**Heavy-lift multirotor cargo drone**

**Who it is for**
- Transport crews who carry tools, bagged cement and line hardware to masts and hill sites without a road. They have a van, two people and no workshop.

**What it must do**
- Carry 70 kg, hung from an M12 thread under its middle.
- Fly 24 minutes with that load at 10 m/s, drawing about 23 kW.
- Run at 64.8 V nominal, to suit the crews' chargers.
- Weigh 70 kg ready to fly, with batteries and without load.
- Land under control after losing one motor or one battery.
- Keep its heading beside steel masts, where a compass is unreliable.
- Let the crew cut all drives at the aircraft or by radio, while the radio link stays alive.

**Handling**
- Open, it fits a 3.1 m square pad.
- It comes apart by hand, without tools, for the van. No piece is longer than 1.9 m.
- One person changes a battery. No battery weighs more than 20 kg.

**Environment**
- -20 to 45 °C, dust and light rain.
- Hard landings of 3 g, with the load already set down.

**Business**
- 300 a year.
- A premium product. Crews pay for payload and reliability, but repairs must stay affordable.

**Maker**
- A metalworking shop that also moulds plastics and rubber.
- It can't lay up composites. Anything of that sort has to be bought as stock or as a finished part.

## Design

**What the load asks of the air**

Seventy kilograms of aircraft and seventy of load make 140 kg. The shop can't laminate, so I expect to end heavier, and I size the drives and structure at 150 kg, or 1,470 N. For gusts and manoeuvres I take 1.7 g, which is 625 N at each of four corners.

The pad and the van decide the rotors. Four single rotors would be the simplest, but one dead motor then loses the aircraft. Eight separate rotors in a three by three grid, with the centre left empty, survive that. On a 3.1 m pad their outer axes stand 2.07 m apart, though, and the cross arm passes the 1.9 m limit. Shrunk until the arm fits, the propellers are about 0.87 m across and sweep 4.8 m² together. Four coaxial pairs of 1.24 m sweep 4.9 m² with only four pods, so I take the pairs.

Ideal hover power is 1,470 N × √(1,470 / (2 × 1.225 × 4.86)) = 16.3 kW. At 60 % overall efficiency the packs give 27 kW, or 420 A. With 88 % through controller and motor, each shaft takes 3.0 kW. At 1,950 rpm that is 14.6 N m.

The bought outrunner is rated at 14 N m continuous and 30 peak, and drives its hub directly. If one motor of a pair dies, its partner must double its thrust: about 29 N m at 2,760 rpm, against 30 N m and 3,000 rpm. The 370 N of thrust alone is light work for two 6902 bearings, each with a static rating of about 2.2 kN. The tilting load of a two-bladed rotor in a quick turn is still to be tested.

**One arm across each end**

Four separate folding arms would each need a joint that carries 625 N × 0.66 m = 410 N m. I run one arm straight across each end of the fuselage instead. The bending of its two pods meets inside the tube, and while both pull alike the lock carries only 1,250 N of lift. The result is an H, with rotor axes 1,525 mm apart across and 1,435 mm along.

The arm is stock carbon tube, 80 × 74 mm, in two lengths. They are bonded and pinned in an aluminium sleeve, and a core between them carries the plug and fuse block. Stiffness sizes it: I estimate that the arm swings at 42 Hz, above the 32 Hz of laden hover. At each end a turned cone leads to a 50 × 46 mm aluminium neck. At the neck's pin hole, 0.18 m from the rotor, 112 N m on 3,100 mm³ gives 36 MPa.

The sleeve lies in a ribbed saddle. Two claws draw it in with hooked levers, and a ball-lock pin secures each lever. Locating pins of 12 and 14 mm keep an upside-down arm from mating.

**A fuselage from what the shop can press**

The shells are hot-pressed thermoset in steel moulds, with flanks of 1.5 mm at the seam, a 1.9 mm belly and a 3.6 mm deck. The material is softer than carbon laminate, so four bought carbon bars of 10 × 10 mm run from saddle to saddle, 75 mm above and below the seam. They alone give 400 mm² × 75² × 135 GPa = 0.30 MN m² in bending. The three deck openings would let the body twist, so an aluminium cross brace is screwed down under each cover.

Two 12.7 mm aluminium frames, 400 mm apart, take the loads of packs, gear and cargo. A milled keel between them carries the M12 thread. The load has to hang there, because the motors have no margin for an offset.

**Blades that fold and still run true**

Each blade turns on a steel bush, which its bolt clamps between hub and plate. The bolt's tightness therefore doesn't set the friction. Two disc springs do, at about 235 N. The acetal washers' rims leave 0.14 mm of play in all, so the root can't flap far. The blades are bought in balanced pairs.

**Batteries that one person can lift**

The flight needs 23 kW × 0.4 h = 9.2 kWh. One battery for that would weigh about 34 kg, so there are two. Each holds 75 Ah, weighs about 17 kg and hangs on two rails on its flank. Together they hold 9.7 kWh. In hover each gives 210 A of its 225 A. At 3 V a cell that grows to 27 kW / 54 V / 2 = 250 A, so the batteries need a higher continuous rating. One alone can give 600 A for a minute, which is the time left to land. A pack lifts 100 mm off its rails once two pins are out, and its connector mates blind.

**Landing gear**

At about 80 kg, a 3 g landing puts 590 N on each of four legs. The foot stands 317 mm outside its post, so the beam between the posts sees 187 N m. Over 43 mm between its chords that is 4.3 kN, and 167 MPa where tab slots weaken them. The lattice plates are laser-cut 7075, 2.66 mm thick. The leg's lock pin takes 590 × 277 / 37 = 4.4 kN and presses the leg plates with 104 MPa.

The cross bars touch the belly only on lands as wide as the frames. Beside these they stand 0.5 mm clear, because the thin shell would otherwise take the landing. Four thumb screws release the gear, and the legs fold 62° inward once packs and arms are off.

**What 300 a year allows**

That volume pays for press moulds for shells and covers, and for injection moulds for pod caps and aerial bases. For the metal pieces I want wrought alloys, which carry more than castings of the same weight, so these are milled, turned, sawn or laser-cut. Flat lattices cut in one pass suit this well. Motors, controllers, blades, connectors and batteries are bought.

**Leads, heading and stop**

Each pack's plus lead has its own input on a soft-start switch, which feeds one copper busbar. The minus leads go straight to a second one. Twisted 35 mm² pairs run to the arm sockets, so that their field disturbs the compass less. Inside the arm each controller has its own 125 A fuse and plug. Two satellite aerials 400 mm apart give a heading without the compass.

The switch closes only while the arming button is in and the flight controller holds it on. The supply board is fed ahead of the switch, so radio and flight controller outlive a stop.

**Putting it together**

Frames, keel, lower bars and electrics go into the lower shell as one chassis. The upper shell is bonded on, then the saddles. Arms, packs and propellers are built on the bench. The skids are passed through loose collars, which are tightened once they line up. In service the covers come off at their catches and aerial bases, while the aerial jacks stay in place with their leads.

**Check against the brief**

- 70 kg load: lifted, but laden hover takes 14.6 N m of a 14 N m continuous rating. Missed by 4 %. A larger motor must be bought, sized with the weight that eight of them add.
- 70 kg ready to fly: missed. I estimate 80 kg, the price of thermoset and aluminium, and the new motors and arms may add 5. Bought carbon shells can't win that back, as shells and covers are 2.4 litres of thermoset, under 5 kg in all. Will you accept 85 kg?
- 24 minutes: missed on the hover figure. 9.7 kWh / 27 kW is 21 minutes to empty packs, and 17 with a fifth in reserve. With 35 kg of load, hover takes 27 × (115 / 150)^1.5 = 18 kW, which allows 26 with that reserve, or 24 if the new motors and arms add 5 kg. Would that serve you? It leaves nothing over, so a timed hover must confirm it.
- 23 kW at 10 m/s: to be tested. Hover takes 27 kW.
- 64.8 V and M12 thread: met, with 18 cells of 3.6 V, and the thread in the keel's middle.
- 3.1 m pad: met, 2.77 × 2.68 m.
- Van: met. The arm is 1.68 m long, of 1.9 m allowed, with its propellers folded inward, and levers, ball-lock pins and thumb screws need no tools.
- Battery: met, about 17 kg of the 20 allowed.
- One motor or battery lost: a lost battery is to be tested, a lost motor is missed. 5 kg more brings the torque to 2 × 14.6 × 155 / 150 = 30.2 N m against 30, so the new motors need a higher peak. A dead motor's partner also draws 8.4 kW / 0.88 / 64.8 V = 150 A through a 125 A fuse, and turns at 46 Hz, close to the arm's 42 Hz. With 5 kg more and the packs down to 3 V a cell, the draw becomes 8.8 kW / 0.88 / 54 V = 185 A. The fuses must carry that until touchdown, with controllers, leads and plugs to match, and the arms need thicker walls, to swing well above 46 Hz with the new motors.
- 3 g landing: not shown yet. The plates' 167 MPa is far below the 500 or so at which 7075-T6 yields, but the beam's upper chord is pressed between spacers 100 mm apart. Its buckling must be worked out, and the spacers set closer if it falls short. The lock pin is the other weak spot: 2.2 kN × 7.6 mm, from leg plate to knee, bends its 8 mm with about 330 MPa. To be tested. Plain stainless steel yields near 200 MPa, so the pins are hardened 17-4 PH, at over 700.
- Temperature, dust, rain, heading and stop circuit: to be tested.
- Stop at the aircraft: missed while the rotors turn. The button lies about 0.15 m from the circles of the blade tips, so a stop that can be reached from outside them must be added.
- Cost: not costed, nor are repairs. Both must be priced before release, above all the fuselage, which is bonded into one piece.

One more weakness stays. I estimate that the fuselage sways sideways at 37 Hz, between hover and 1.7 g speeds. I bar 2,130 to 2,270 rpm. At 1.7 g the rotors reach 42 Hz, which is the arm's own frequency. The thicker walls must cure that too, and the first aircraft needs a tap test.

The model that follows still has the present motors, controllers, batteries, fuses, leads, plugs, arms and stop button. I won't release it until all are changed. Your answers on weight and flight time set the motors' size.

design.py (build123d, millimetres) builds the pieces and their assembly, and ends with product, the parts list, where each made piece names the folder of its shop programs. Its other words: bodies: what moves as one, the first standing still; joins: how the copies of a body hold; joints: a tree, each at 0 in the pose drawn; stops: copies that meet at the end of a range; cables: drawn only; order: each copy with the way it comes from, and how far; show: about six seconds of the product at work; carries: the load of its use; yearly: how many are made in a year; spec: the ratings, loads, sizes and flows of such a product; drives: what moves each axis; tools: tool points with their payload; balances: it walks, flies, swims or balances; tolerances: datums, sizes and fits that matter, by piece. Part 1 of 4:

FILE: design.py
"""Coaxial cargo drone: an H frame with eight folding 49 inch rotors, two side packs and a folding lattice gear.
X runs along the arms, Y along the fuselage (the nose is at -Y), Z up."""

import functools
import math

from build123d import *


# ---------------------------------------------------------------- layout
AXIS_Z = 555  # arm axes and the fuselage's seam above the floor
ROTOR_X, ARM_Y = 762.5, 717.5  # 2100 mm diagonal
STATION = 200  # frames, straps, rails and legs stand at this Y
GLUE, TUBE_GLUE = 0.1, 0.2  # bond lines; the second takes up the scatter of drawn tube
WAVE_T, WAVE_GAP = 0.5, 0.7  # a wave washer is drawn flat, in the gap that it presses in

# ---------------------------------------------------------------- fuselage, about its middle
HALF_W, BODY_END, CREASE_X = 100, 673, 55
RIDGE, RIDGE_END, SHOULDER, SHOULDER_END = 130, 90, 101, 87
LEVEL_END, SLOPE_START = 250, 330  # the deck is level, rolls over, then falls straight
CREASE_R, SHOULDER_R = 30, 6
FLANK_WALL, BELLY_WALL, DECK_WALL, COVER_WALL = 1.5, 1.9, 3.6, 1.7
FLANK_DRAFT = math.tan(math.radians(0.6))  # inside only
COVER_W, COVER_R, COVER_GAP, LEDGE = 184, 16, 0.3, 8
MID_COVER, END_COVER = (-170, 170), (230, 540)
SEAL_W, SEAL_T, REBATE, LEDGE_T, RIM_DEPTH = 4, 3, COVER_WALL + 2, 1.5, 18  # the foam is squeezed a third
STRIP_SIZE, STRIP_Y, BRIDGE_Y, BRIDGE_T = (380, 24, 1.5), 407, 400, 4
LEAD_SEAL_D, LEAD_D = 8.5, 6.5  # holes for the leads through the deck and beyond it
FEED_D, FEED_SLOT, FEED_TWIST = 10, 26, (270, 620, 5)  # an arm's two feeds, their slot in the bridge, and their twist: from, to, half turns
RECESS_W, RECESS_Y, RECESS_FLOOR, RECESS_WALL = 52, (562, 652), 76, 2.5
MODULE_Y, RADAR_Y = 608, 636
CATCH_Y, CATCH_W, CATCH_L = 544, 36, 26
FRAME_T, FRAME_WINDOW = 12.7, (85, -98, 114)  # half width, floor, roof
LAND_Y = (645, 657)  # the shells thicken between these, so that their mouths are parallel round the saddles' spigots
LONGERON, LONGERON_Z, LONGERON_END = 10, 75, 671  # a square bar; its middle above and below the seam, and its ends
BRACE_X, BRACE_HALF, BRACE_W, BRACE_T, BRACE_EYE = 76, 137, 11, 2.66, 14  # its screws across and along, and its arms
BRACE_LUG = (28, 6.35)  # length on the longeron, thickness
KEEL_W, KEEL_BOSS = 28, 26
NUT_PLATE_T, NUT_PLATE_Y, NUT_PLATE_H = 6.35, (608, 658), 56
STRAP_W, STRAP_TOP, STRAP_X, STRAP_POCKET = 48, 136, 97, 36
BASE_W, BASE_L, BASE_TOP = 75, 100, 146
RAIL_H, RAIL_NECK, RAIL_HEAD, RAIL_STEP, RAIL_T = 100, 9, 24, 3.5, 10.5
RAIL_FOOT, RAIL_FLARE, RAIL_BEVEL = 13.5, (4, 24), 3  # the neck's width at the foot, the heights between which it narrows, and the tip's 30 degree lead-in
RAIL_PLAY, RAIL_PIN = (0.25, 0.4), (7, 20)  # a seated shoe's play a side in X and Y; lock pin: out from the flank, above the seam
OUTLET_AT, WHIP_AT, SOCKET_Z = (-340, 48), (408, -30), -58

# ---------------------------------------------------------------- arm and its lock; Y points away from the fuselage
ARM_D, ARM_HALF, NECK_D = 80, 510, 50
ARM_WALL, NECK_WALL, CORE_WALL, CORE_HALF = 3, 2, 4, 86
SLEEVE_D, SLEEVE_HALF, CUFF_D, CUFF_HALF = 85, 150, 83, 182
SLEEVE_R = SLEEVE_D / 2
HATCH_L, HATCH_H, HATCH_R = 92, 62, 6
SLEEVE_SLOT_X, SLEEVE_SLOT = 55, (4, 14)
HARNESS_WINDOW = (84, 40)  # under the hatch
PLUG_L, PLUG_H, PLUG_R = 66, 22, 4.5
FLANGE_L, FLANGE_H, FLANGE_Y, FLANGE_T = 90, 14, -39.2, 2.6  # the plug's flange, on a flat of the core
POLE_X, SIGNAL_X, POLE_D = 9, -25, 10  # plus lies at +X
PIN_X, PIN_THREAD = 74, 12
PIN_D, KEY_PIN_D, PIN_PAST = 12, 14, 9  # the two pins, and how far their tips stand past the saddle
VENT_RING = (20, 15, PIN_PAST + 2)  # outside, bore, length
SADDLE_BACK, SPIGOT_L, SADDLE_LIP = BODY_END - ARM_Y, 14, (-4, 47)
BAYS = [(3, 38), (42, 60), (64, 93)]  # pockets between the saddle's ribs
BAY_FLOOR, BAY_R, SADDLE_RIM = -43, 6.5, -38
SPIGOT_WALL, SPIGOT_BAND, SPIGOT_EDGE = 2.5, 14.5, 0.4  # its rim, the half height of the bar across it, and its lead-in
CLAW_X, CLAW_W, CLAW_T, PAD_W, PAD_T = 127, 20, 5, 12, 3
JAW_BACK, JAW_FOOT = -108, 6
LINK_Z, LINK_HOLES = 54, (-36, -22, -2)  # two bolts in the jaw, then the hinge or catch
HINGE, CATCH, LEVER_PIN = (LINK_HOLES[2], LINK_Z), (LINK_HOLES[2], -LINK_Z), (26, -54)
ROLLER_D, FORK_W, TONGUE_W, FORK_TOP = 8, 9, 8.3, -43
SAFETY_PIN, SAFETY_EAR, HOOK_H = (14.5, -55.5), 9, 9.5
CATCH_THROW, CLAW_STEP_D = 0.6, 17
CLAW_OPEN, LEVER_OPEN = 90.5, 59.5

# ---------------------------------------------------------------- pod, about the point where arm and rotor axes cross; X points outward
NECK_END, NECK_CONE = 36, 58
NECK_SPIGOT, NECK_PIN_D = 40, 6.1  # a spring pin crosses the spigot's middle
CONE_WALL, CONE_BORE, CONE_PIN_X, CONE_PIN_D = 1.8, 41, -180, 4.1  # the small spigot's pin lies between the controllers
CHEEK_X, CHEEK_T, CHEEK_IN, CHEEK_OUT, CHEEK_TOP = (-33, 37), 5, 17, 22, 45
CROSS_BOLT_X, CHEEK_SLOTS, CLAMP_GAP = -11, (3, 26), 0.2
SEAM_X, SEAM_D, SEAM_DEPTH = -17, 3.175, 0.4
SEAT_HALF, SEAT_TOP, MOTOR_Z, MOTOR_HOLES = 27.4, 50, 58, 20.5
TONGUE_Z, CAP_LUG_Z, SEAT_WINDOW = 31, (19, 35), (-12, 45, -7.5, 7.5)
CAP_X, CAP_W, CAP_H, CAP_WALL, CAP_BROW = (38, 75), 60, 108, 2.4, (66, 17)
CAP_NOTCH = (11, 9)  # in the side band, from the rim: length, width
LAMP_Z, LAMP_PITCH, LAMP_D = 36, 11, 7
ESC_X, ESC_HALF, ESC_Z = (-190, -54), 29, (27, 60)
LADDER_X, LADDER_Z, RUNG_Z, LEAD_HOLE_X, LEAD_HOLE_D = (-158, -85), 38, 14, -72, 22
MOTOR_D, BAND_Z, LID_D, HUB_Z = 120, (69, 102), 125, 110
SHAFT_D, STATOR_D, STATOR_Z, BEARINGS_Z = 15, 111, (76, 94), (61, 91)  # 6902 bearings
BOLT_X, HUB_HOLES, EAR_R, EAR_Z, HUB_SLOT, HUB_PLATE_T = 41, 11, 17, (7, 15), (13, 14), 4.76
ROOT_D, ROOT_T, WASHER_T, BUSH_D, BLADE_FOLD = 32, 12, 1.5, 10, 100
DISC_SPRING, DISC_H = (20, 10.2, 0.5, 1.15), 0.75  # DIN 2093 C 20: outside, bore, thickness, free height; and its height as fitted
BUSH_L = ROOT_T + 2 * WASHER_T + 2 * DISC_H
HUB_H, BLADE_Z = EAR_Z[1] + BUSH_L, EAR_Z[1] + BUSH_L / 2
WASHER_D, WASHER_PLAY, LINER_D, LINER_L, BOLT_L, BOLT_SHANK = 30, 0.07, 12, 10, 40, 28
HINGE_BAND = 0.02  # plus or minus, on the heights of bush, root and washers
# From the bolt: station, leading edge, trailing edge, thickness, pitch angle, rise, share of aerofoil against round shank
BLADE_ROWS = [(0, 15.5, -15.5, 11.4, 0, 0, 0), (24, 15.5, -15.5, 11.4, 0, 0, 0), (45, 17, -24, 11, 7, -1, 0.4), (70, 22, -47, 9.8, 14, -1, 0.85),
              (100, 26, -61, 8.6, 16.5, 0, 1), (150, 28, -61, 7.5, 16, 1, 1), (230, 28, -55, 6.4, 14, 2, 1), (330, 26, -46, 5.2, 12, 3, 1),
              (430, 22, -38, 4.2, 10.5, 4, 1), (510, 17, -33, 3.6, 9, 4, 1), (550, 8, -31, 3.2, 8, 1, 1), (581, -8, -30, 2.8, 7, -6, 1)]
# Corner (X, Y), hand of its upper rotor, and the headings of hub, first and second blade, above and below
CORNERS = {"nose right": ((1, -1), 1, (33, 41, 215), (75, 35, 194)), "nose left": ((-1, -1), -1, (133, 134, 311), (132, 135, 311)),
           "tail right": ((1, 1), -1, (136, 133, 319), (131, 131, 312)), "tail left": ((-1, 1), 1, (52, 54, 237), (42, 42, 222))}

# ---------------------------------------------------------------- gear, in X and Z above the floor
BAR_W, BAR_TOP, BAR_END, BAR_TIP, BAR_BOTTOM = 40, 459, 215, 449, 410
BAR_WINDOWS, BAR_WINDOW_W = [(-13, 13), (51, 86), (98, 166)], 28  # from and to, outward from the middle; width
BAR_RELIEF = 0.5  # the cradle's step on each side of the frame
POST_X, POST_D, POST_PIN_D, POST_SEAM, POST_SCREW_Z, POST_THREAD = 193, 44, 28, 407, 422, 19
POST_PLAY, DOWEL_Y, DOWEL_D, DOWEL_HOLE, DOWEL_L = 0.25, 12, 4, 4.02, 10
BEAM_Z, BEAM_END, BEAM_IN, KNEE_X, KNEE_WEB = (342, 392), 254, 38, 153, 14
PLATE_T, WEB_T, CHORD, BAR, TAB, TAB_PLAY = 2.66, 1.9, 7, 5, 16, 0.1
WEB_IN = 3.4  # middle of a web from the side plate's edge
LEG_IN, SPACER_D, SPACER_THREAD = 44.5, 8, 8.5
PIVOT, LOCK, PIVOT_D, LOCK_D = (233, 381), (209, 353), 10, 8
STOP_R, STOP_ANGLE, LEG_FOLD = 25, -60, 62  # folded, the left and the right feet are 25 apart
LEG_OUTER, LEG_INNER = ((243, 379), (498, 88)), ((207, 334), (468, 76))
LEG_WEB_L, LEG_WEB_START, BEAM_WEB_L = 300, 60, 296
SKID, SKID_D, SKID_HALF, SKID_BOSS = (510, 38), 30, 482, 21
COLLAR_BORE, BLOCK_BORE, LEAD_IN = SKID_D + 0.2, SKID_D + 0.4, 0.8
COLLAR_T, COLLAR_SLIT, COLLAR_LUG, BLOCK_LUG = 24, 1.5, (-21, 17), (-12, 38)  # from the skid's axis
FOOT_D, FOOT_L, FOOT_PAD, FOOT_GRIP = 38, 62, (60, 64), 0.9

# ---------------------------------------------------------------- battery pack, about the fuselage's middle
PACK_X, PACK_HALF, PACK_Z = (113, 220), 233, (-94, 104)
CAGE_T, CAGE_R, BACK_T, PACK_END_T, GRID = 1.21, 3, 2.28, 8, 45
SHELF_HALF, SHELF_W, SHELF_R, SHELF_RELIEF = 172, 16, 3, 3  # the back's bottom edge is bent under the cage
SHOE_W, SHOE_H, SHOE_MOUTH = 48, 90, 1
CELL_HALF, CELL_GAP, END_WALL, END_RIM = 217, 4, 2, 4  # the battery, the room round it, and the floor and rim of the pockets in the pack's ends
TAPE_SIZE, CUSHION_SIZE, CUSHION_Z = (25, 5), (75, 50, 20), 48  # foam at its free thickness
BED_SIZE = (80, 374, 5)  # foam under the battery, at its free thickness
CONTACT_FLOAT, SOCKET_GAP, SOCKET_RAMP = 1, 2, 2.5  # the socket stands clear of the pack's back, and its upper edge is bevelled

# ---------------------------------------------------------------- electrics inside
FLOOR_Z, FLOOR_T, FLOOR_SIZE = FRAME_WINDOW[1], 3, (160, 378)
DECK_Z = FLOOR_Z + FLOOR_T
BUS_X, BUS_L, BUS_W, BUS_T, BUS_RISE, BUS_WAIST = 64, 320, 16, 6.35, 20, 10
BUS_POSTS, BUS_TAPS, LUG_REACH = (-118, 118), (-150, -93, 45, 93, 150), 14
SWITCH_Y, SWITCH_SIZE = -112, (70, 110, 26)
FUSE_AT, FUSE_SIZE = (48, -63), (12, 32, 12)
BOARD_Y, BOARD_SIZE, BOARD_RISE, FAN_RISE = 114, (56, 130, 1.6), 8, 22
TRAY_SIZE, TRAY_POST, DAMPER_H = (90, 96, 1.9), 60, 8

SMA_D = 6.35  # the SMA connector's thread, 1/4-36 UNS
PITCH = {2.5: 0.45, 3: 0.5, 4: 0.7, 5: 0.8, 6: 1, SMA_D: 25.4 / 36, 8: 1.25, 10: 1.5, 12: 1.75}
CORE = {2.5: 2.05, 3: 2.5, 4: 3.3, 5: 4.2, 6: 5, 8: 6.8, 10: 8.5, 12: 10.2}
CLEAR = {2.5: 2.9, 3: 3.4, 4: 4.5, 5: 5.5, 6: 6.6, 8: 9}
X, Y, Z = Vector(1, 0, 0), Vector(0, 1, 0), Vector(0, 0, 1)
BOTH, HERE = (-1, 1), [Location()]
UP, CUT = (Align.CENTER, Align.CENTER, Align.MIN), Mode.SUBTRACT


# ================================================================ drawing aids
def seat(x, y, z, out=Z):
    """Where a screw's head bears; its Z points out of the work."""
    return Plane((x, y, z), x_dir=Y if abs(out.X) > 0.9 else X, z_dir=out).location


def sunk(seats, depth):
    return [s * Pos(0, 0, -depth) for s in seats]


def beyond(seats, grip):
    """The nuts' seats, on the far side of the grip."""
    return [s * Rot(180, 0, 0) for s in sunk(seats, grip)]


def outline(*corners):
    """A face through corners (u, v), or (u, v, radius)."""
    spots, bends = [Vector(*c[:2]) for c in corners], []
    for k, (spot, corner) in enumerate(zip(spots, corners)):
        back, on = ((spots[(k + s) % len(spots)] - spot).normalized() for s in BOTH)
        half, radius = math.radians(back.get_angle(on)) / 2, sum(corner[2:])
        reach = radius / math.tan(half)
        bends.append([spot + back * reach, spot + (back + on).normalized() * (radius / math.sin(half) - radius), spot + on * reach] if reach > 1e-4 else [spot])
    edges = []
    for bend, following in zip(bends, bends[1:] + bends):
        edges += [Edge.make_three_point_arc(*bend)] if len(bend) > 1 else []
        edges.append(Edge.make_line(bend[-1], following[0]))
    face = Face(Wire(edges))
    return face if face.normal_at().Z > 0 else -face


def mirrored(*half):
    """An outline that is symmetric about its V axis."""
    return outline(*half, *[(-u, *rest) for u, *rest in reversed(half)])


def panel(u0, u1, v0, v1, radius=None):
    r = (radius,) if radius else ()
    return outline((u0, v0, *r), (u1, v0, *r), (u1, v1, *r), (u0, v1, *r))


def disc(u, v, d):
    return Pos(u, v) * Face(Wire.make_circle(d / 2))


def prism(face, axis, start, end, mode=Mode.ADD):
    """Extrudes an outline between two places on an axis: X takes (y, z), Y takes (x, z), Z takes (x, y)."""
    plane = {"X": Plane.YZ.offset(start), "Y": Plane.XZ.offset(-end), "Z": Plane.XY.offset(start)}[axis]
    extrude(plane * face, end - start, dir=plane.z_dir, mode=mode)


def spin(profile, mode=Mode.ADD):
    """Revolves corners (radius, z) about Z."""
    revolve(Plane.XZ * outline(*profile), Axis.Z, mode=mode)


def drill(seats, d, depth, above=0.0, mode=CUT):
    with Locations(*sunk(seats, depth)):
        Cylinder(d / 2, depth + above, align=UP, mode=mode)


def tap(seats, d, length):
    """The thread for a screw of that length, and the tap drill's run-out."""
    drill(seats, d, length + 2 * PITCH[d])
    drill(seats, CORE[d], length + 4 * PITCH[d])


def countersink(seats, d, depth):
    with Locations(*sunk(seats, depth)):
        Cone(d / 2 - depth, d / 2, depth, align=UP, mode=CUT)


def along(a, b, distance, aside=0.0):
    """The point that far from a toward b, and aside to the left of that line."""
    way = (Vector(*b) - Vector(*a)).normalized()
    return a[0] + way.X * distance - way.Y * aside, a[1] + way.Y * distance + way.X * aside


def polar(centre, radius, angle):
    return centre[0] + radius * math.cos(math.radians(angle)), centre[1] + radius * math.sin(math.radians(angle))


def truss(nodes, bar=BAR, radius=2.5):
    """The triangular windows between the bars of a zigzag."""
    windows = []
    for corners in zip(nodes, nodes[1:], nodes[2:]):
        a, b, c = (Vector(*p) for p in corners)
        sides = (b - c).length, (c - a).length, (a - b).length
        centre = (a * sides[0] + b * sides[1] + c * sides[2]) / sum(sides)
        keep = 1 - bar / 2 * sum(sides) / (b - a).cross(c - a).length
        windows.append(outline(*[(*tuple(centre + (p - centre) * keep)[:2], radius) for p in (a, b, c)]))
    return windows


def blend(rows, s):
    """The row at station s, on curves that pass through the given rows without overshoot."""
    rates = [[(v - u) / (b[0] - a[0]) for u, v in zip(a, b)] for a, b in zip(rows, rows[1:])]
    slopes = [rates[0], *([2 * p * q / (p + q) if p * q > 0 else 0 for p, q in zip(a, b)] for a, b in zip(rates, rates[1:])), rates[-1]]
    k = max(i for i, row in enumerate(rows[:-1]) if row[0] <= s)
    h = rows[k + 1][0] - rows[k][0]
    t = (s - rows[k][0]) / h
    return [(1 + 2 * t) * (1 - t) ** 2 * a + t * (1 - t) ** 2 * h * p + t * t * (3 - 2 * t) * b + t * t * (t - 1) * h * q
            for a, b, p, q in zip(rows[k], rows[k + 1], slopes[k], slopes[k + 1])]


# ================================================================ fuselage
def fall(y):
    """How much of its fall the deck has made at y."""
    run, roll = max(abs(y) - LEVEL_END, 0), SLOPE_START - LEVEL_END
    return (run * run / roll / 2 if run < roll else run - roll / 2) / (BODY_END - LEVEL_END - roll / 2)


def ridge(y):
    return RIDGE - (RIDGE - RIDGE_END) * fall(y)


def inner_flank(z):
    return HALF_W - FLANK_WALL - abs(z) * FLANK_DRAFT


def hull_corners(y, roof=0.0, flank=0.0, draft=0.0, base=0.0):
    """Seam, shoulder and crease of the half section at y, set in by the roof's and the flank's wall."""
    slope = (ridge(y) - SHOULDER + (SHOULDER - SHOULDER_END) * fall(y)) / (HALF_W - CREASE_X)
    level = ridge(y) + slope * CREASE_X - roof * math.hypot(1, slope)
    z = (level - slope * (HALF_W - flank)) / (1 - slope * draft)
    return [(HALF_W - flank - base * draft, base), (HALF_W - flank - z * draft, z, max(SHOULDER_R - max(roof, flank), 2)),
            ((level - ridge(y) + roof) / slope, ridge(y) - roof, CREASE_R - roof)]


@functools.cache
def hull(roof=0.0, flank=0.0, draft=0.0, base=0.0, past=0.0, land=False):
    """The fuselage above its seam, as one solid, or the room inside it."""
    def cut(y):
        return Plane.XZ.offset(-y) * mirrored(*hull_corners(BODY_END if land and abs(y) > LAND_Y[0] else y, roof, flank, draft, base))

    with BuildPart() as body:
        extrude(cut(-LEVEL_END), 2 * LEVEL_END, dir=Y)
        for end in BOTH:
            loft([cut(end * y) for y in (LEVEL_END, (LEVEL_END + SLOPE_START) / 2, SLOPE_START)])
            loft([cut(end * y) for y in (SLOPE_START, *(LAND_Y if land else ()), BODY_END + past)], ruled=True)
    return body.part


def room(roof):
    return hull(roof, FLANK_WALL, FLANK_DRAFT, -1, 1, land=True)


def cover_plan(span, inset=0.0):
    return panel(inset - COVER_W / 2, COVER_W / 2 - inset, span[0] + inset, span[1] - inset, COVER_R - inset)


def recess(end, grow=0.0, top=RIDGE):
    """The well in one end of the deck."""
    y0, y1 = sorted(end * y for y in RECESS_Y)
    plan = panel(-RECESS_W / 2 - grow, RECESS_W / 2 + grow, y0 - grow, y1 + grow, 4 + grow)
    return Solid.extrude_taper(Pos(0, 0, RECESS_FLOOR - grow) * plan, (0, 0, top - RECESS_FLOOR), -1.5)


@functools.cache
def half_shell(roof):
    with BuildPart() as wells:
        add([recess(end, RECESS_WALL) for end in BOTH])
    with BuildPart() as shell:
        add(hull())
        add(room(roof) - wells.part, mode=CUT)
        add([recess(end) for end in BOTH], mode=CUT)
    return shell.part


COVER_SPANS = [MID_COVER, END_COVER, (-END_COVER[1], -END_COVER[0])]
DECK_SLOPE = math.degrees(math.atan2(ridge(SLOPE_START) - RIDGE_END, BODY_END - SLOPE_START))
HALVES = [Rot(0, 0, 180), Rot(0, 0, 0)]  # nose and tail, or left and right
CATCH_PLACE = Pos(0, CATCH_Y, ridge(CATCH_Y)) * Rot(-DECK_SLOPE, 0, 0)
CATCH_T, CATCH_PLATE_T = 2.28, 3.42
CATCH_SEATS = [seat(s * 11, 6, CATCH_T) for s in BOTH]
RAIL_SEATS = [seat(0, 0, z, X) * Pos(0, 0, RAIL_T - 4.4) for z in (-36, -12, 12, 36)]  # from the flank
STOP_SEAT = [seat(RAIL_T - 4.4, 0, -RAIL_H / 2 - 6, X)]
STRAP_SEATS = [seat(s * 47, 0, STRAP_TOP) for s in BOTH]
BASE_SEATS = [seat(s * 28, t * 16, BASE_TOP - 3.2) for s in BOTH for t in BOTH]
BAR_SEATS = [seat(x, 0, BAR_BOTTOM + 5.5 - AXIS_Z, -Z) for x in (-44, -20, 20, 44)]
KEEL_SEATS = [seat(s * 7, FRAME_T / 2, -113, Y) for s in BOTH]
JAW_SEATS = [seat(HALF_W + JAW_FOOT, y, s * 17, X) for y in (-97, -71) for s in BOTH]  # from the arm's axis
TIE_SEATS = [seat(CLAW_X + CLAW_W / 2, -37, s * 33, X) for s in BOTH]
STAND_SEATS = [seat(0, -MODULE_Y + s * 11, RECESS_FLOOR - RECESS_WALL, -Z) for s in BOTH]
OUTLET_PLACES = [seat(s * HALF_W, *OUTLET_AT, s * X) for s in BOTH]
OUTLET_SEATS = [seat(s * 25, 0, 3) for s in BOTH]
WHIP_PLACES = [seat(s * HALF_W, *WHIP_AT, s * X) for s in BOTH]
SOCKET_SEATS = [seat(inner_flank(SOCKET_Z) - 0.03, s * 25, SOCKET_Z, -X) for s in BOTH]
LEAD_SEATS = [seat(0, -MODULE_Y, RECESS_FLOOR), *(seat(0, s * STATION, RIDGE) for s in BOTH)]  # compass, aerials
BUTTON_PLACE, RADAR_PLACE = seat(0, MODULE_Y, RECESS_FLOOR), seat(0, RADAR_Y, -RECESS_FLOOR, -Z)
STATIONS = [half * Pos(0, STATION, 0) for half in HALVES]
RAIL_PLACES = [half * Pos(HALF_W, s * STATION, 0) for half in HALVES for s in BOTH]
ARM_PLACES = [half * Pos(0, ARM_Y, 0) for half in HALVES]
JAW_SIDES = [Rot(0, 180, 0), Rot(0, 0, 0)]


def spread(frames, places):
    return [frame * place for frame in frames for place in places]


def flank_holes(side):
    """The screw holes in the flanks of the upper (1) or lower (-1) shell."""
    seats = spread(RAIL_PLACES, RAIL_SEATS + STOP_SEAT), spread(spread(ARM_PLACES, JAW_SIDES), JAW_SEATS)
    for group, d in zip(seats, (CLEAR[4], CLEAR[5])):
        drill([s for s in group if side * s.position.Z > -1], d, 14)


def under_deck(depth):
    return hull(depth, -2, 0, -1, 1)


def rebates(depth, inset=0.0):
    """The covers' outlines, from above the deck down to that depth."""
    with BuildPart() as room_:
        for span in COVER_SPANS:
            prism(cover_plan(span, inset), "Z", RECESS_FLOOR - 10, RIDGE + 5)
        add(under_deck(depth), mode=CUT)
    return room_.part


def make_upper_shell(holes=True):
    with BuildPart() as sills:  # the deck is thicker round the covers
        for y0, y1 in COVER_SPANS:
            prism(panel(1 - HALF_W, HALF_W - 1, y0 - 2, y1 + 2), "Z", RECESS_FLOOR - 10, RIDGE)
        add(under_deck(DECK_WALL / 2), mode=Mode.INTERSECT)
        add(under_deck(REBATE + LEDGE_T), mode=CUT)
    with BuildPart() as shell:
        add(half_shell(DECK_WALL))
        add(sills.part)
        add(rebates(REBATE), mode=CUT)
        for span in COVER_SPANS:
            prism(cover_plan(span, LEDGE), "Z", RECESS_FLOOR - 10, RIDGE + 5, CUT)
        for place in OUTLET_PLACES:
            extrude(place * panel(-18.2, 18.2, -7.2, 7.2, 3), -5, mode=CUT)
        if holes:
            flank_holes(1)
            drill(spread(OUTLET_PLACES, OUTLET_SEATS), CLEAR[3], 8)
            drill(spread(STATIONS, STRAP_SEATS), CLEAR[5], 14)
            drill(LEAD_SEATS, LEAD_SEAL_D, 6)
            drill(spread([half * CATCH_PLACE for half in HALVES], CATCH_SEATS), CLEAR[3], 8)
            drill(STAND_SEATS, CLEAR[4], 4)
            drill([BUTTON_PLACE], 16.5, 4)
    return shell.part


def make_lower_shell(holes=True):
    with BuildPart() as shell:
        add(half_shell(BELLY_WALL), rotation=(0, 180, 0))
        prism(disc(0, 0, KEEL_BOSS + 1), "Z", -RIDGE - 1, 5 - RIDGE, CUT)  # cargo socket
        for side in BOTH:
            prism(panel(-19.2, 19.2, SOCKET_Z - 8.2, SOCKET_Z + 8.2, 3), "X", side * HALF_W - 5, side * HALF_W + 5, CUT)
        if holes:
            flank_holes(-1)
            drill(spread(STATIONS, BAR_SEATS), CLEAR[5], 14)
            drill(spread(HALVES, SOCKET_SEATS), CLEAR[4], 4, 1)
            drill(WHIP_PLACES, CLEAR[6], 4)
            drill([RADAR_PLACE], CLEAR[8], 4)
    return shell.part


def cover(span):
    wall, middle = 1.3, sum(span) / 2
    foot = hull_corners(span[1], RIM_DEPTH, HALF_W - COVER_W / 2 + LEDGE)[1][1]  # the rim's lowest edge
    outer, inner = LEDGE + 1.1, LEDGE + 1.1 + wall

    def drafted(ends, inset, angle):
        return Solid.extrude_taper(Pos(0, 0, foot) * cover_plan(ends, inset), (0, 0, RIDGE - foot), angle)

    with BuildPart() as rim:  # with a rib across, so that the cover stays flat on its seal
        add(drafted(span, outer, -0.55))
        add([drafted(ends, inner, 0.55) for ends in ((span[0], middle + inner - wall / 2), (middle - inner + wall / 2, span[1]))], mode=CUT)
        add(under_deck(RIM_DEPTH), mode=CUT)
        add(under_deck(COVER_WALL / 2), mode=Mode.INTERSECT)
    with BuildPart() as lid:
        prism(cover_plan(span, COVER_GAP), "Z", RECESS_FLOOR, RIDGE + 5)
        add(hull(), mode=Mode.INTERSECT)
        add(under_deck(COVER_WALL), mode=CUT)
        add(rim.part)
    return lid.part


def make_middle_cover():
    return cover(MID_COVER)


def make_end_cover():
    return cover(END_COVER)


def make_cover_catch():
    with BuildPart() as catch:
        prism(panel(-CATCH_W / 2, CATCH_W / 2, -CATCH_L / 2, CATCH_L / 2, 4), "Z", 0, CATCH_T)
        drill(CATCH_SEATS, CLEAR[3], CATCH_T)
    return catch.part


def make_catch_plate():
    """Bonded under the deck for the catch's screws"""
    top = -DECK_WALL * math.cos(math.radians(DECK_SLOPE))
    with BuildPart() as plate:
        prism(panel(-CATCH_W / 2, CATCH_W / 2, 0, CATCH_L / 2, 4), "Z", top - CATCH_PLATE_T, top)
        drill(CATCH_SEATS, 3, 12)
    return plate.part


def lining(y, gap=GLUE):
    """Corners of the right half of the room in the shells at y, less the bond line."""
    upper, lower = (hull_corners(y, roof + gap, FLANK_WALL + gap, FLANK_DRAFT) for roof in (DECK_WALL, BELLY_WALL))
    return [(x, -z, *r) for x, z, *r in reversed(lower[1:])] + upper


LONGERON_OUT = round(inner_flank(LONGERON_Z + LONGERON / 2) - 0.05, 1)
LONGERON_PLACES = [Pos(LONGERON_OUT - LONGERON / 2, 0, s * LONGERON_Z) for s in BOTH]  # lower, upper
BRACE_Z, BRACE_Y = LONGERON_Z - LONGERON / 2, [sum(span) / 2 for span in COVER_SPANS]
BRACE_SEATS = [seat(s * BRACE_X, t * BRACE_HALF, BRACE_Z + BRACE_T) for s in BOTH for t in BOTH]
BRACE_LUG_PLACES = [Pos(0, y + t * BRACE_HALF, 0) for y in BRACE_Y for t in BOTH]


def longeron_slots(*radius):
    """Open to the flanks, with a bond line round each bar; a milled one ends in its cutter's round"""
    half, x = LONGERON / 2 + TUBE_GLUE, LONGERON_OUT - LONGERON - TUBE_GLUE - sum(radius)
    return Sketch([outline((s * x, z - half, *radius), (s * HALF_W, z - half), (s * HALF_W, z + half), (s * x, z + half, *radius)) for s in BOTH for z in (-LONGERON_Z, LONGERON_Z)])


def make_brace():
    """Screwed down under each cover, it closes the fuselage in torsion: 25 kN m/rad between the saddles, and the arms see-saw at 14 Hz.
    One motor out, 140 N m, puts 320 N in each of its arms and skews a cover's rebate by 0.2, less than its gap"""
    angle = math.degrees(math.atan2(BRACE_HALF, BRACE_X))
    with BuildPart() as brace:
        with BuildSketch(Plane.XY.offset(BRACE_Z)):
            for s in BOTH:
                Rectangle(2 * math.hypot(BRACE_X, BRACE_HALF), BRACE_W, rotation=s * angle)
            fillet([v for v in vertices() if math.hypot(v.X, v.Y) < 2 * BRACE_W], 8)
            add([disc(s.position.X, s.position.Y, BRACE_EYE) for s in BRACE_SEATS])
        extrude(amount=BRACE_T)
        drill(BRACE_SEATS, CLEAR[5], BRACE_T)
    return brace.part


def make_brace_lug():
    """Bonded under an upper longeron and to the flank"""
    (l, t), face, nose = BRACE_LUG, round(inner_flank(BRACE_Z) - 0.05, 1), BRACE_EYE / 2
    with BuildPart() as lug_:
        prism(outline((face, -l / 2), (face, l / 2), (LONGERON_OUT - LONGERON, l / 2, 3), (BRACE_X - nose, nose - 2, 5), (BRACE_X - nose, 2 - nose, 5), (LONGERON_OUT - LONGERON, -l / 2, 3)), "Z", BRACE_Z - t, BRACE_Z)
        drill([seat(BRACE_X, 0, BRACE_Z)], 5, t)
    return lug_.part


def make_frame(holes=True):
    """The ring in which cargo, pack and landing loads meet"""
    half, floor, roof = FRAME_WINDOW
    waist, step = half - 9, LONGERON_Z - LONGERON  # it is deeper round the longerons
    with BuildPart() as frame:
        prism(mirrored(*lining(STATION)), "Y", -FRAME_T / 2, FRAME_T / 2)
        prism(mirrored((half - 24, floor, 16), (waist, floor + 11, 16), (waist, -step - 1, 6), (half, 5 - step, 4), (half, step - 5, 4), (waist, step + 1, 6), (waist, roof - 15, 16), (half - 30, roof, 16)),
              "Y", -FRAME_T, FRAME_T, CUT)
        prism(longeron_slots(), "Y", -FRAME_T, FRAME_T, CUT)
        if holes:
            drill(spread([half_ * Pos(HALF_W, 0, 0) for half_ in HALVES], RAIL_SEATS + STOP_SEAT), 4, 24)
            drill(STRAP_SEATS, 5, 28)
            drill([seat(0, 0, RIDGE)], LEAD_D, 20)
            tap(BAR_SEATS, 5, 25)
            drill(KEEL_SEATS, CLEAR[6], FRAME_T)
    return frame.part


FLOOR_SEATS = [seat(0, y, DECK_Z) for y in (-178, -15, 15, 178)]


def make_keel():
    """Carries the M12 cargo socket between the frames"""
    end, bottom = STATION - FRAME_T / 2, BELLY_WALL + GLUE - RIDGE
    with BuildPart() as keel:
        prism(panel(-KEEL_W / 2, KEEL_W / 2, -end, end), "Z", bottom, FLOOR_Z)
        prism(disc(0, 0, KEEL_BOSS), "Z", -RIDGE - 2, bottom)
        for s in BOTH:
            prism(panel(-10.5, 10.5, *sorted((s * 22, s * 165)), 7), "Z", bottom + 4, FLOOR_Z, CUT)
        drill([seat(0, 0, FLOOR_Z)], 12, 40)
        tap(spread(STATIONS, KEEL_SEATS), 6, 30)
        tap(FLOOR_SEATS, 4, 10)
    return keel.part


def make_nut_plate():
    """Bonded across the seam behind each claw's jaw"""
    face = inner_flank(NUT_PLATE_H / 2) - 0.02
    with BuildPart() as plate:
        prism(panel(NUT_PLATE_Y[0] - ARM_Y, NUT_PLATE_Y[1] - ARM_Y, -NUT_PLATE_H / 2, NUT_PLATE_H / 2, 5), "X", face - NUT_PLATE_T, face)
        prism(panel(NUT_PLATE_Y[0] - ARM_Y + 7, NUT_PLATE_Y[1] - ARM_Y - 7, -9, 9, 5), "X", face - NUT_PLATE_T, face, CUT)
        drill(JAW_SEATS, 5, 20)
    return plate.part


STRIP_X = inner_flank(STRIP_SIZE[1] / 2) - 0.02 - STRIP_SIZE[2]


def make_seam_strip():
    """Bonded inside the flank, it laps the shells' seam."""
    l, h, t = STRIP_SIZE
    with BuildPart() as strip:
        prism(panel(-l / 2, l / 2, -h / 2, h / 2, 3), "X", STRIP_X, STRIP_X + t)
    return strip.part


def make_cable_bridge():
    """Carries an arm's finished leads halfway between their lugs and its socket; they are laid in from above"""
    half, top, r = round(STRIP_X - 0.03, 1), STRIP_SIZE[1] / 2, FEED_SLOT / 2
    with BuildPart() as bridge:
        with BuildSketch(Plane.XZ):
            add(mirrored((2 * r, -r - 9, 10), (half - 10, -top), (half, -top), (half, top)))
            add([disc(0, 0, FEED_SLOT), panel(-r, r, 0, top), disc(SIGNAL_X, 0, LEAD_D), panel(SIGNAL_X - 2.2, SIGNAL_X + 2.2, 0, top)], mode=CUT)
        extrude(amount=BRIDGE_T / 2, both=True)
    return bridge.part


def make_strap():
    """Bridges the deck between two covers and carries an aerial."""
    with BuildPart() as strap:
        prism(panel(-STRAP_X, STRAP_X, SHOULDER, STRAP_TOP), "Y", -STRAP_W / 2, STRAP_W / 2)
        prism(mirrored(*hull_corners(STATION, -0.03, -6)), "Y", -STRAP_W, STRAP_W, CUT)
        for s in BOTH:
            prism(panel(-20, 20, 115, STRAP_TOP - 3, 4.2), "X", *sorted((s * (STRAP_X - STRAP_POCKET), s * STRAP_X)), CUT)
        drill(STRAP_SEATS, CLEAR[5], 12)
        drill([seat(s * (STRAP_X - 9), 0, STRAP_TOP) for s in BOTH], CLEAR[4], 4)
        drill(BASE_SEATS, 3, 16)
        drill([seat(0, 0, STRAP_TOP)], 10, 8)
    return strap.part


BASE_FOOT, BASE_WALL = RIDGE + 0.05, 2.4


def base_body(inset=0.0, past=0.0):
    """The aerial base's outside, or the room in it."""
    rows = ((BASE_FOOT - past, 0, 0), (BASE_FOOT + 6 - inset / 2, 0.15, 0.15), (BASE_TOP - inset, 0.4, 14 - 0.7 * inset))  # height, set back at the sides and at the ends
    with BuildPart() as body:
        loft([Pos(0, 0, z) * panel(a + inset - BASE_W / 2, BASE_W / 2 - a - inset, b + inset - BASE_L / 2, BASE_L / 2 - b - inset, 4 - inset) for z, a, b in rows], ruled=True)
    return body.part


def make_aerial_base():
    """Its ends hold the covers down; it lifts off over the aerial's jack."""
    with BuildPart() as base:
        add(base_body())
        add(base_body(BASE_WALL, 1), mode=CUT)
        prism(mirrored((STRAP_W / 2 + 0.4, RIDGE), (STRAP_W / 2 + 0.2, STRAP_TOP)), "X", -BASE_W, BASE_W, CUT)
        for spots, boss, hole in ((BASE_SEATS, 4.8, 1.8), (HERE, 10, 8)):
            with Locations(*[(s.position.X, s.position.Y, STRAP_TOP) for s in spots]):
                Cone(boss, boss + 0.2, BASE_TOP - STRAP_TOP - 1, align=UP)
                Cone(hole + 0.2, hole, BASE_TOP - STRAP_TOP, align=UP, mode=CUT)
        with Locations(*BASE_SEATS):
            Cone(3.1, 3.2, 4, align=UP, mode=CUT)
    return base.part


def make_rail():
    """Its round, bevelled tip finds the shoe. Only the foot of its neck locates the shoe, so a pack that is lifted askew doesn't wedge."""
    top, head, neck, last = RAIL_H / 2, RAIL_HEAD / 2, RAIL_NECK / 2, RAIL_SEATS[-1].position.Z
    with BuildPart() as rail:
        with BuildSketch(Plane.YZ):
            add(mirrored((RAIL_FOOT / 2, -top), (RAIL_FOOT / 2, RAIL_FLARE[0] - top), (neck, RAIL_FLARE[1] - top), (neck, last)))
            add(disc(0, last, RAIL_NECK))
        extrude(amount=RAIL_STEP)
        with BuildSketch(Plane.YZ.offset(RAIL_STEP)):
            add([panel(-head, head, -top, top - head), disc(0, top - head, RAIL_HEAD)])
        extrude(amount=RAIL_T - RAIL_STEP)
        for x, s in ((RAIL_STEP, 1), (RAIL_T, -1)):
            prism(outline((x, top - RAIL_BEVEL / math.tan(math.radians(30))), (x + s * RAIL_BEVEL, top), (x, top)), "Y", -head, head, CUT)
        drill(RAIL_SEATS, CLEAR[4], RAIL_T)
        drill(RAIL_SEATS, 7.5, 0, RAIL_T)
        drill([seat(RAIL_PIN[0], RAIL_HEAD, RAIL_PIN[1], Y)], CLEAR[4], 2 * RAIL_HEAD)
    return rail.part


def make_rail_stop():
    with BuildPart() as stop:
        prism(panel(-22, 22, -RAIL_H / 2 - 12, -RAIL_H / 2, 2), "X", 0, RAIL_T)
        drill(STOP_SEAT, CLEAR[4], RAIL_T)
        drill(STOP_SEAT, 7.5, 0, RAIL_T)
    return stop.part


STAND_TOP = 124
MODULE_SEATS = [seat(s * 19.5, -MODULE_Y, STAND_TOP - 4, -Z) for s in BOTH]


def make_module_stand():
    with BuildPart() as stand:
        prism(mirrored((17, RECESS_FLOOR), (17, RECESS_FLOOR + 16, 1), (10, RECESS_FLOOR + 20, 6.5), (10, STAND_TOP - 4, 6.5), (23, STAND_TOP - 4), (23, STAND_TOP)),
              "Y", -MODULE_Y - 18, -MODULE_Y + 18)
        tap(STAND_SEATS, 4, 12)
        drill(MODULE_SEATS, CLEAR[3], 4)
        drill([seat(0, -MODULE_Y, STAND_TOP)], LEAD_D, STAND_TOP)
    return stand.part


# ================================================================ arm lock
SOCKET_FACE = SADDLE_BACK - SPIGOT_L
ARM_SOCKET_SEATS = [seat(s * 44, SOCKET_FACE - 3, 0, -Y) for s in BOTH]
PIN_PLACES = [seat(s * PIN_X, 0, 0, Y) for s in BOTH]
PIN_SEATS = sunk(PIN_PLACES, -ARM_D / 2)
PIN_HOLES = list(zip(PIN_PLACES, (PIN_D + 0.1, KEY_PIN_D + 0.1)))
CRADLE_Y = -SLEEVE_R - 0.3
HATCH_ROWS, HATCH_ROW = [Rot(s * 40, 0, 0) for s in BOTH], [seat(x, SLEEVE_R - 0.1, 0, Y) for x in (-33, 0, 33)]
HATCH_SEATS = spread(HATCH_ROWS, HATCH_ROW)


def saddle_section():
    """The cradle is a little wider than deep, so that the arm finds its way in."""
    lip_y, lip_z = SADDLE_LIP
    return mirrored((RIDGE_END, SADDLE_BACK), (RIDGE_END, SADDLE_RIM), (lip_z, lip_y)) - Face(Wire([Edge.make_ellipse(SLEEVE_R + 0.5, -CRADLE_Y)]))


def spigot_pocket(side):
    """The room behind the spigot's rim, above (1) or below (-1) its bar; it goes round the longerons' slots"""
    gap = TUBE_GLUE + SPIGOT_WALL
    _, (x, z, _), (crease, top, r) = hull_corners(BODY_END, (DECK_WALL if side > 0 else BELLY_WALL) + gap, FLANK_WALL + gap, FLANK_DRAFT)
    boss, under = LONGERON_OUT - LONGERON - 4.5 - SPIGOT_WALL, LONGERON_Z - LONGERON / 2 - gap
    corners = [(x, SPIGOT_BAND, 7), (x, under, 7), (boss, under, 4), (boss, top + (z - top) * (boss - crease) / (x - crease), 7), (crease, top, r)]
    return mirrored(*[(u, side * v, radius) for u, v, radius in corners])


def make_saddle():
    """Closes the fuselage's end and cradles the arm's sleeve between ribs. Its spigot follows the shells' mouth with a bond line of 0.2 all round, and takes the longerons' ends"""
    lip_z = SADDLE_LIP[1]
    with BuildPart() as spigot:
        prism(mirrored(*lining(BODY_END, TUBE_GLUE)), "Y", SOCKET_FACE, SADDLE_BACK)
        chamfer(spigot.faces().sort_by(Axis.Y)[0].edges(), SPIGOT_EDGE)
        prism(longeron_slots(4.1), "Y", SOCKET_FACE, SADDLE_BACK, CUT)
    with BuildPart() as saddle:
        prism(Rot(0, 0, -90) * saddle_section(), "X", -HALF_W, HALF_W)
        prism(mirrored(*[(x, -z, *r) for x, z, *r in reversed(hull_corners(BODY_END)[1:])], *hull_corners(BODY_END)[1:]), "Y", SADDLE_BACK, 0, Mode.INTERSECT)
        add(spigot.part)
        for t in BOTH:
            prism(spigot_pocket(t), "Y", SOCKET_FACE, SADDLE_BACK, CUT)
            for x0, x1 in BAYS + [(-b, -a) for a, b in BAYS]:
                for z0, z1 in ((lip_z + 1, SHOULDER_END - 3), (17, lip_z - 3.5)):
                    prism(panel(x0, x1, *sorted((t * z0, t * z1)), BAY_R), "Y", BAY_FLOOR, 0, CUT)
        prism(panel(-PLUG_L / 2 - 2, PLUG_L / 2 + 2, -PLUG_H / 2 - 1, PLUG_H / 2 + 1, PLUG_R), "Y", SOCKET_FACE, 0, CUT)
        for place, d in PIN_HOLES:
            drill([place], d, -SOCKET_FACE)
            countersink(sunk([place], -CRADLE_Y - 1), d + 2 * (LEAD_IN + 1), LEAD_IN + 1)
        tap(ARM_SOCKET_SEATS, 3, 10)
        drill(spread(JAW_SIDES, TIE_SEATS), 5, 46)
    return saddle.part


def make_vent_ring():
    """Bonded round a pin's hole inside the saddle, it carries the vent clear of the pin's tip"""
    d, bore, length = VENT_RING
    with BuildPart() as ring:
        prism(disc(0, 0, d) - disc(0, 0, bore), "Z", 0, length)
    return ring.part


LINK_T = 3.04
LINK_SEATS = [seat(CLAW_W / 2 + LINK_T, y, s * LINK_Z, X) for s in BOTH for y in LINK_HOLES]  # from the claw's middle

LEVER_SEAT, SAFETY_SEAT = [seat(CLAW_W / 2, *LEVER_PIN, X)], [seat(CLAW_W / 2, *SAFETY_PIN, X)]


def make_jaw():
    """Bolted to the flank and the saddle; its two lugs carry the links."""
    half = [(JAW_BACK, 28, 5), (-62, 34, 8), (-44, LINK_Z + 8, 5), (-13, LINK_Z + 8, 3), (-13, 30)]
    inner, outer = CLAW_X - CLAW_W / 2, CLAW_X + CLAW_W / 2
    with BuildPart() as jaw:
        prism(outline(*[(y, -z, *r) for y, z, *r in half], *half[::-1]), "X", HALF_W, outer)
        prism(disc(0, 0, SLEEVE_D + 0.1), "X", HALF_W, outer, CUT)
        for s in BOTH:
            prism(panel(-70, 0, *sorted((s * 41, s * 70))), "X", HALF_W, inner, CUT)
        prism(panel(JAW_BACK, -62, -40, 40), "X", inner, outer, CUT)
        prism(panel(-60, 0, -26, 26, 7), "X", HALF_W, HALF_W + 4, CUT)
        prism(panel(-29, 0, -41, 41), "X", HALF_W, inner, CUT)
        prism(panel(JAW_BACK + 4, -48, -24, 24, 7), "X", HALF_W + JAW_FOOT, outer, CUT)
        drill(JAW_SEATS, CLEAR[5], JAW_FOOT)
        drill(TIE_SEATS, CLEAR[5], outer - HALF_W)
        drill([Pos(CLAW_X, 0, 0) * s for s in LINK_SEATS if s.position.Y < HINGE[0]], 5.1, 30)
    return jaw.part


def make_link():
    with BuildPart() as link:
        with BuildSketch(Plane.YZ):
            SlotCenterPoint(((LINK_HOLES[0] + LINK_HOLES[2]) / 2, 0), (LINK_HOLES[2], 0), 14)
        extrude(amount=LINK_T)
        drill([seat(LINK_T, y, 0, X) for y in LINK_HOLES], 5.2, LINK_T)
    return link.part


PAD_R, PAD_ANGLES = SLEEVE_R - 0.7, (-45, 65)  # the pins' play takes half of this squeeze; the catch sets the rest to about 700 N
CLAW_STEP_X = CLAW_W / 2 - WAVE_GAP + 0.1


def make_claw():
    """Hinged at the top, where a heel ends its swing and a wave washer in a step keeps it open; it wraps the sleeve and carries the lever in a fork."""
    bore, (y, z), (hy, hz) = PAD_R + PAD_T, LEVER_PIN, HINGE
    back = bore + CLAW_T
    with BuildPart() as claw:
        prism(outline((hy - 7.5, hz - 7.5, 7), (hy - 7.5, hz + 7.5, 7), (hy + 9, hz + 12, 3.5), (hy + 9, hz + 3.7, 3), (*polar((0, 0), back / math.cos(math.radians(33.5)), 16.5), back),
                      (y + 6, z - 8, 7), (SAFETY_EAR, z - 8, 5), (SAFETY_EAR, z + 4.5, 5), (y - 8, z + 4.5, 3),
                      (y - 8, -30), (hy + 8, 30), (hy + 8, hz - 7.5, 3)), "X", 0.1 - CLAW_W / 2, CLAW_W / 2 - 0.1)
        prism(disc(0, 0, 2 * bore), "X", -CLAW_W, CLAW_W, CUT)
        prism(panel(0, 50, -70, FORK_TOP), "X", -FORK_W / 2, FORK_W / 2, CUT)
        prism(disc(*HINGE, CLAW_STEP_D), "X", CLAW_STEP_X, CLAW_W, CUT)
        drill([seat(CLAW_W / 2, *HINGE, X)], ROLLER_D + 0.1, CLAW_W)
        drill(LEVER_SEAT, 5.1, CLAW_W)
        drill(SAFETY_SEAT, 4.1, CLAW_W)
    return claw.part


def make_claw_pad():
    with BuildPart() as pad:
        with BuildSketch(Plane.YZ.offset(-PAD_W / 2)):
            Circle(PAD_R + PAD_T)
            Circle(PAD_R, mode=CUT)
            add(outline((0, 0), *[polar((0, 0), 120, a) for a in (PAD_ANGLES[0], 0, PAD_ANGLES[1])]), mode=Mode.INTERSECT)
        extrude(amount=PAD_W)
    return pad.part


def make_lever():
    """Its hook slides behind the catch, draws the claw 1.3 mm in and ends on dead centre, where the safety pin locks it"""
    y, z = LEVER_PIN
    back, under = CATCH[0] - ROLLER_D / 2, z - ROLLER_D / 2 - CATCH_THROW
    with BuildPart() as lever:
        prism(outline((y - 4, z + 7.5, 7), (y + 4, z + 7.5, 7), (y + 14, z, 3), (y + 5, z - 9, 6), (y + 8, z - 38, 2), (y + 3, z - 38, 2), (y - 2, z - 13, 6), (back - 3, under - 7, 5),
                      (back - 5, z + HOOK_H, 1.5), (back - 0.02, z + HOOK_H, 1.5), (back - 0.02, under - 0.02, 3.5), (SAFETY_EAR, under - 0.02, 3), (SAFETY_EAR, z + 4, 4)), "X", -CLAW_W / 2, CLAW_W / 2)
        for x0, x1 in ((-CLAW_W, 0.05 - FORK_W / 2), (0.05 - FORK_W / 2 + TONGUE_W, CLAW_W)):
            prism(outline((back - 9, z + 12), (y + 16, z + 12), (y + 16, z - 15), (back - 9, z - 15)), "X", x0, x1, CUT)
        drill(LEVER_SEAT, 5.1, CLAW_W)
        drill(SAFETY_SEAT, 4.3, CLAW_W)
    return lever.part


def bush_profile(d, bore, length, edge=0.3):
    return [(bore / 2, 0), (d / 2 - edge, 0), (d / 2, edge), (d / 2, length - edge), (d / 2 - edge, length), (bore / 2, length)]


def turned(profile):
    with BuildPart() as piece:
        spin(profile)
    return piece.part


def make_roller():
    """Clamped between the upper links, it is the claw's hinge bush."""
    return turned(bush_profile(ROLLER_D, 5.1, CLAW_W))


def make_eccentric_catch():
    """Clamped between the lower links. With its nut slackened, a tommy bar turns it a quarter either way, which sets the pad's squeeze by 0.3 mm"""
    with BuildPart() as catch:
        spin(bush_profile(ROLLER_D, 0, CLAW_W))
        drill([seat(0, CATCH_THROW, CLAW_W)], 5.1, CLAW_W)
        drill([seat(0, -ROLLER_D / 2, 3, -Y)], 2.1, ROLLER_D / 2)
    return catch.part


# ================================================================ arm
CORE_BORE = ARM_D / 2 - CORE_WALL
PLUG_WINDOW, FLANGE_WINDOW = (PLUG_L + 0.2, PLUG_H + 0.2), (FLANGE_L + 2, PLUG_H + 0.2)  # in the core, in the sleeve
FLANGE_SEATS = [seat(s * (FLANGE_L + PLUG_L) / 4, FLANGE_Y - FLANGE_T, 0, -Y) for s in BOTH]
TUBE_PIN_SEATS = [seat(s * CLAW_X, 0, SLEEVE_R) for s in BOTH]  # under the claws


def arm_openings(hatch, plug, head):
    """Hatch, plug window, pin holes and drain, alike in core and sleeve."""
    for (l, h), radius, span in ((hatch, HATCH_R, (0, SLEEVE_D)), (plug, PLUG_R + 0.1, (-SLEEVE_D, 0))):
        prism(panel(-l / 2, l / 2, -h / 2, h / 2, radius), "Y", *span, CUT)
    for place, d in PIN_HOLES:
        drill([place], d, SLEEVE_D)
    drill(PIN_PLACES, head, 0, SLEEVE_D)
    drill([seat(0, 0, -SLEEVE_R, -Z)], 3.4, 8)


def make_arm_core():
    """Bonded in the sleeve between the two tubes, it carries hatch, plug and pins"""
    with BuildPart() as core:
        prism(disc(0, 0, ARM_D) - disc(0, 0, 2 * CORE_BORE), "X", -CORE_HALF, CORE_HALF)
        arm_openings(HARNESS_WINDOW, PLUG_WINDOW, CLEAR[5])
        prism(panel(-FLANGE_WINDOW[0] / 2, FLANGE_WINDOW[0] / 2, -PLUG_H, PLUG_H), "Y", -ARM_D, FLANGE_Y, CUT)
        drill(HATCH_SEATS, 2.5, 8)
        drill(FLANGE_SEATS, 3, 8)
    return core.part


SLEEVE_BORE = ARM_D / 2 + TUBE_GLUE
SLEEVE = [(SLEEVE_BORE, CUFF_HALF - 0.5), (SLEEVE_BORE + 0.5, CUFF_HALF), (CUFF_D / 2, CUFF_HALF), (CUFF_D / 2, SLEEVE_HALF + 1), (SLEEVE_R, SLEEVE_HALF)]  # one end


def make_sleeve():
    w, l = SLEEVE_SLOT
    with BuildPart() as sleeve:
        revolve(mirrored(*[(x, r) for r, x in SLEEVE]), Axis.X)
        arm_openings((HATCH_L, HATCH_H), FLANGE_WINDOW, 10.2)
        drill(TUBE_PIN_SEATS, NECK_PIN_D, SLEEVE_D)
        with BuildSketch(Plane.XZ), Locations((-SLEEVE_SLOT_X, 0), (SLEEVE_SLOT_X, 0)):
            SlotOverall(l, w, rotation=90)
        extrude(amount=-SLEEVE_D, mode=CUT)
    return sleeve.part


HATCH_T, HATCH_IN, HATCH_ANGLE, HATCH_HALF, HATCH_CORNER = 2.28, ARM_D / 2 + 0.05, 46, HATCH_L / 2 - 0.5, 4


def make_hatch():
    """Closes the opening through which the controllers are plugged in; it shuts only over plugs that are home, and keeps them so. The plugs are sealed, and the arm drains under them."""
    half = HATCH_HALF
    with BuildPart() as hatch:
        revolve(panel(-half, half, HATCH_IN, HATCH_IN + HATCH_T).rotate(Axis.X, -HATCH_ANGLE), Axis.X, 2 * HATCH_ANGLE)
        for s in BOTH:
            for t in BOTH:
                corner = outline((s * (half + 1), 1), (s * (half - HATCH_CORNER - 1), 1), (s * (half + 1), -HATCH_CORNER - 1))
                extrude(Rot(t * HATCH_ANGLE, 0, 0) * Plane.XZ * (corner if t > 0 else corner.mirror(Plane.XZ)), SLEEVE_D, dir=(Rot(t * HATCH_ANGLE, 0, 0) * Pos(Y)).position, mode=CUT)
        drill(HATCH_SEATS, CLEAR[2.5], 4)
        countersink(HATCH_SEATS, 5.6, 1.35)
    return hatch.part


PIN_TOP, PIN_TIP = CORE_BORE - 0.5, SOCKET_FACE - PIN_PAST


def arm_pin(d):
    with BuildPart() as pin:
        spin([(0, PIN_TIP), (d / 2 - 2, PIN_TIP), (d / 2, PIN_TIP + 4), (d / 2, PIN_TOP - 1), (d / 2 - 1, PIN_TOP), (0, PIN_TOP)])
        tap([seat(0, 0, PIN_TOP)], 5, PIN_THREAD - 2 * PITCH[5])
    return pin.part


def make_locating_pin():
    """Keys the arm against twisting, and centres it 8 mm before its plug meets the socket"""
    return arm_pin(PIN_D)


def make_key_pin():
    """The locating pin's thicker fellow: it stops an arm that is upside down 10 mm before the poles touch"""
    return arm_pin(KEY_PIN_D)


NECK_ROOT = ARM_HALF - ROTOR_X
NECK_START = NECK_ROOT + NECK_CONE
NECK_BORE, SPIGOT_R = NECK_D / 2 - NECK_WALL, ARM_D / 2 - ARM_WALL - TUBE_GLUE
CONE_ENDS, SMALL_R = (NECK_ROOT - NECK_SPIGOT, NECK_START + NECK_SPIGOT), NECK_BORE - TUBE_GLUE
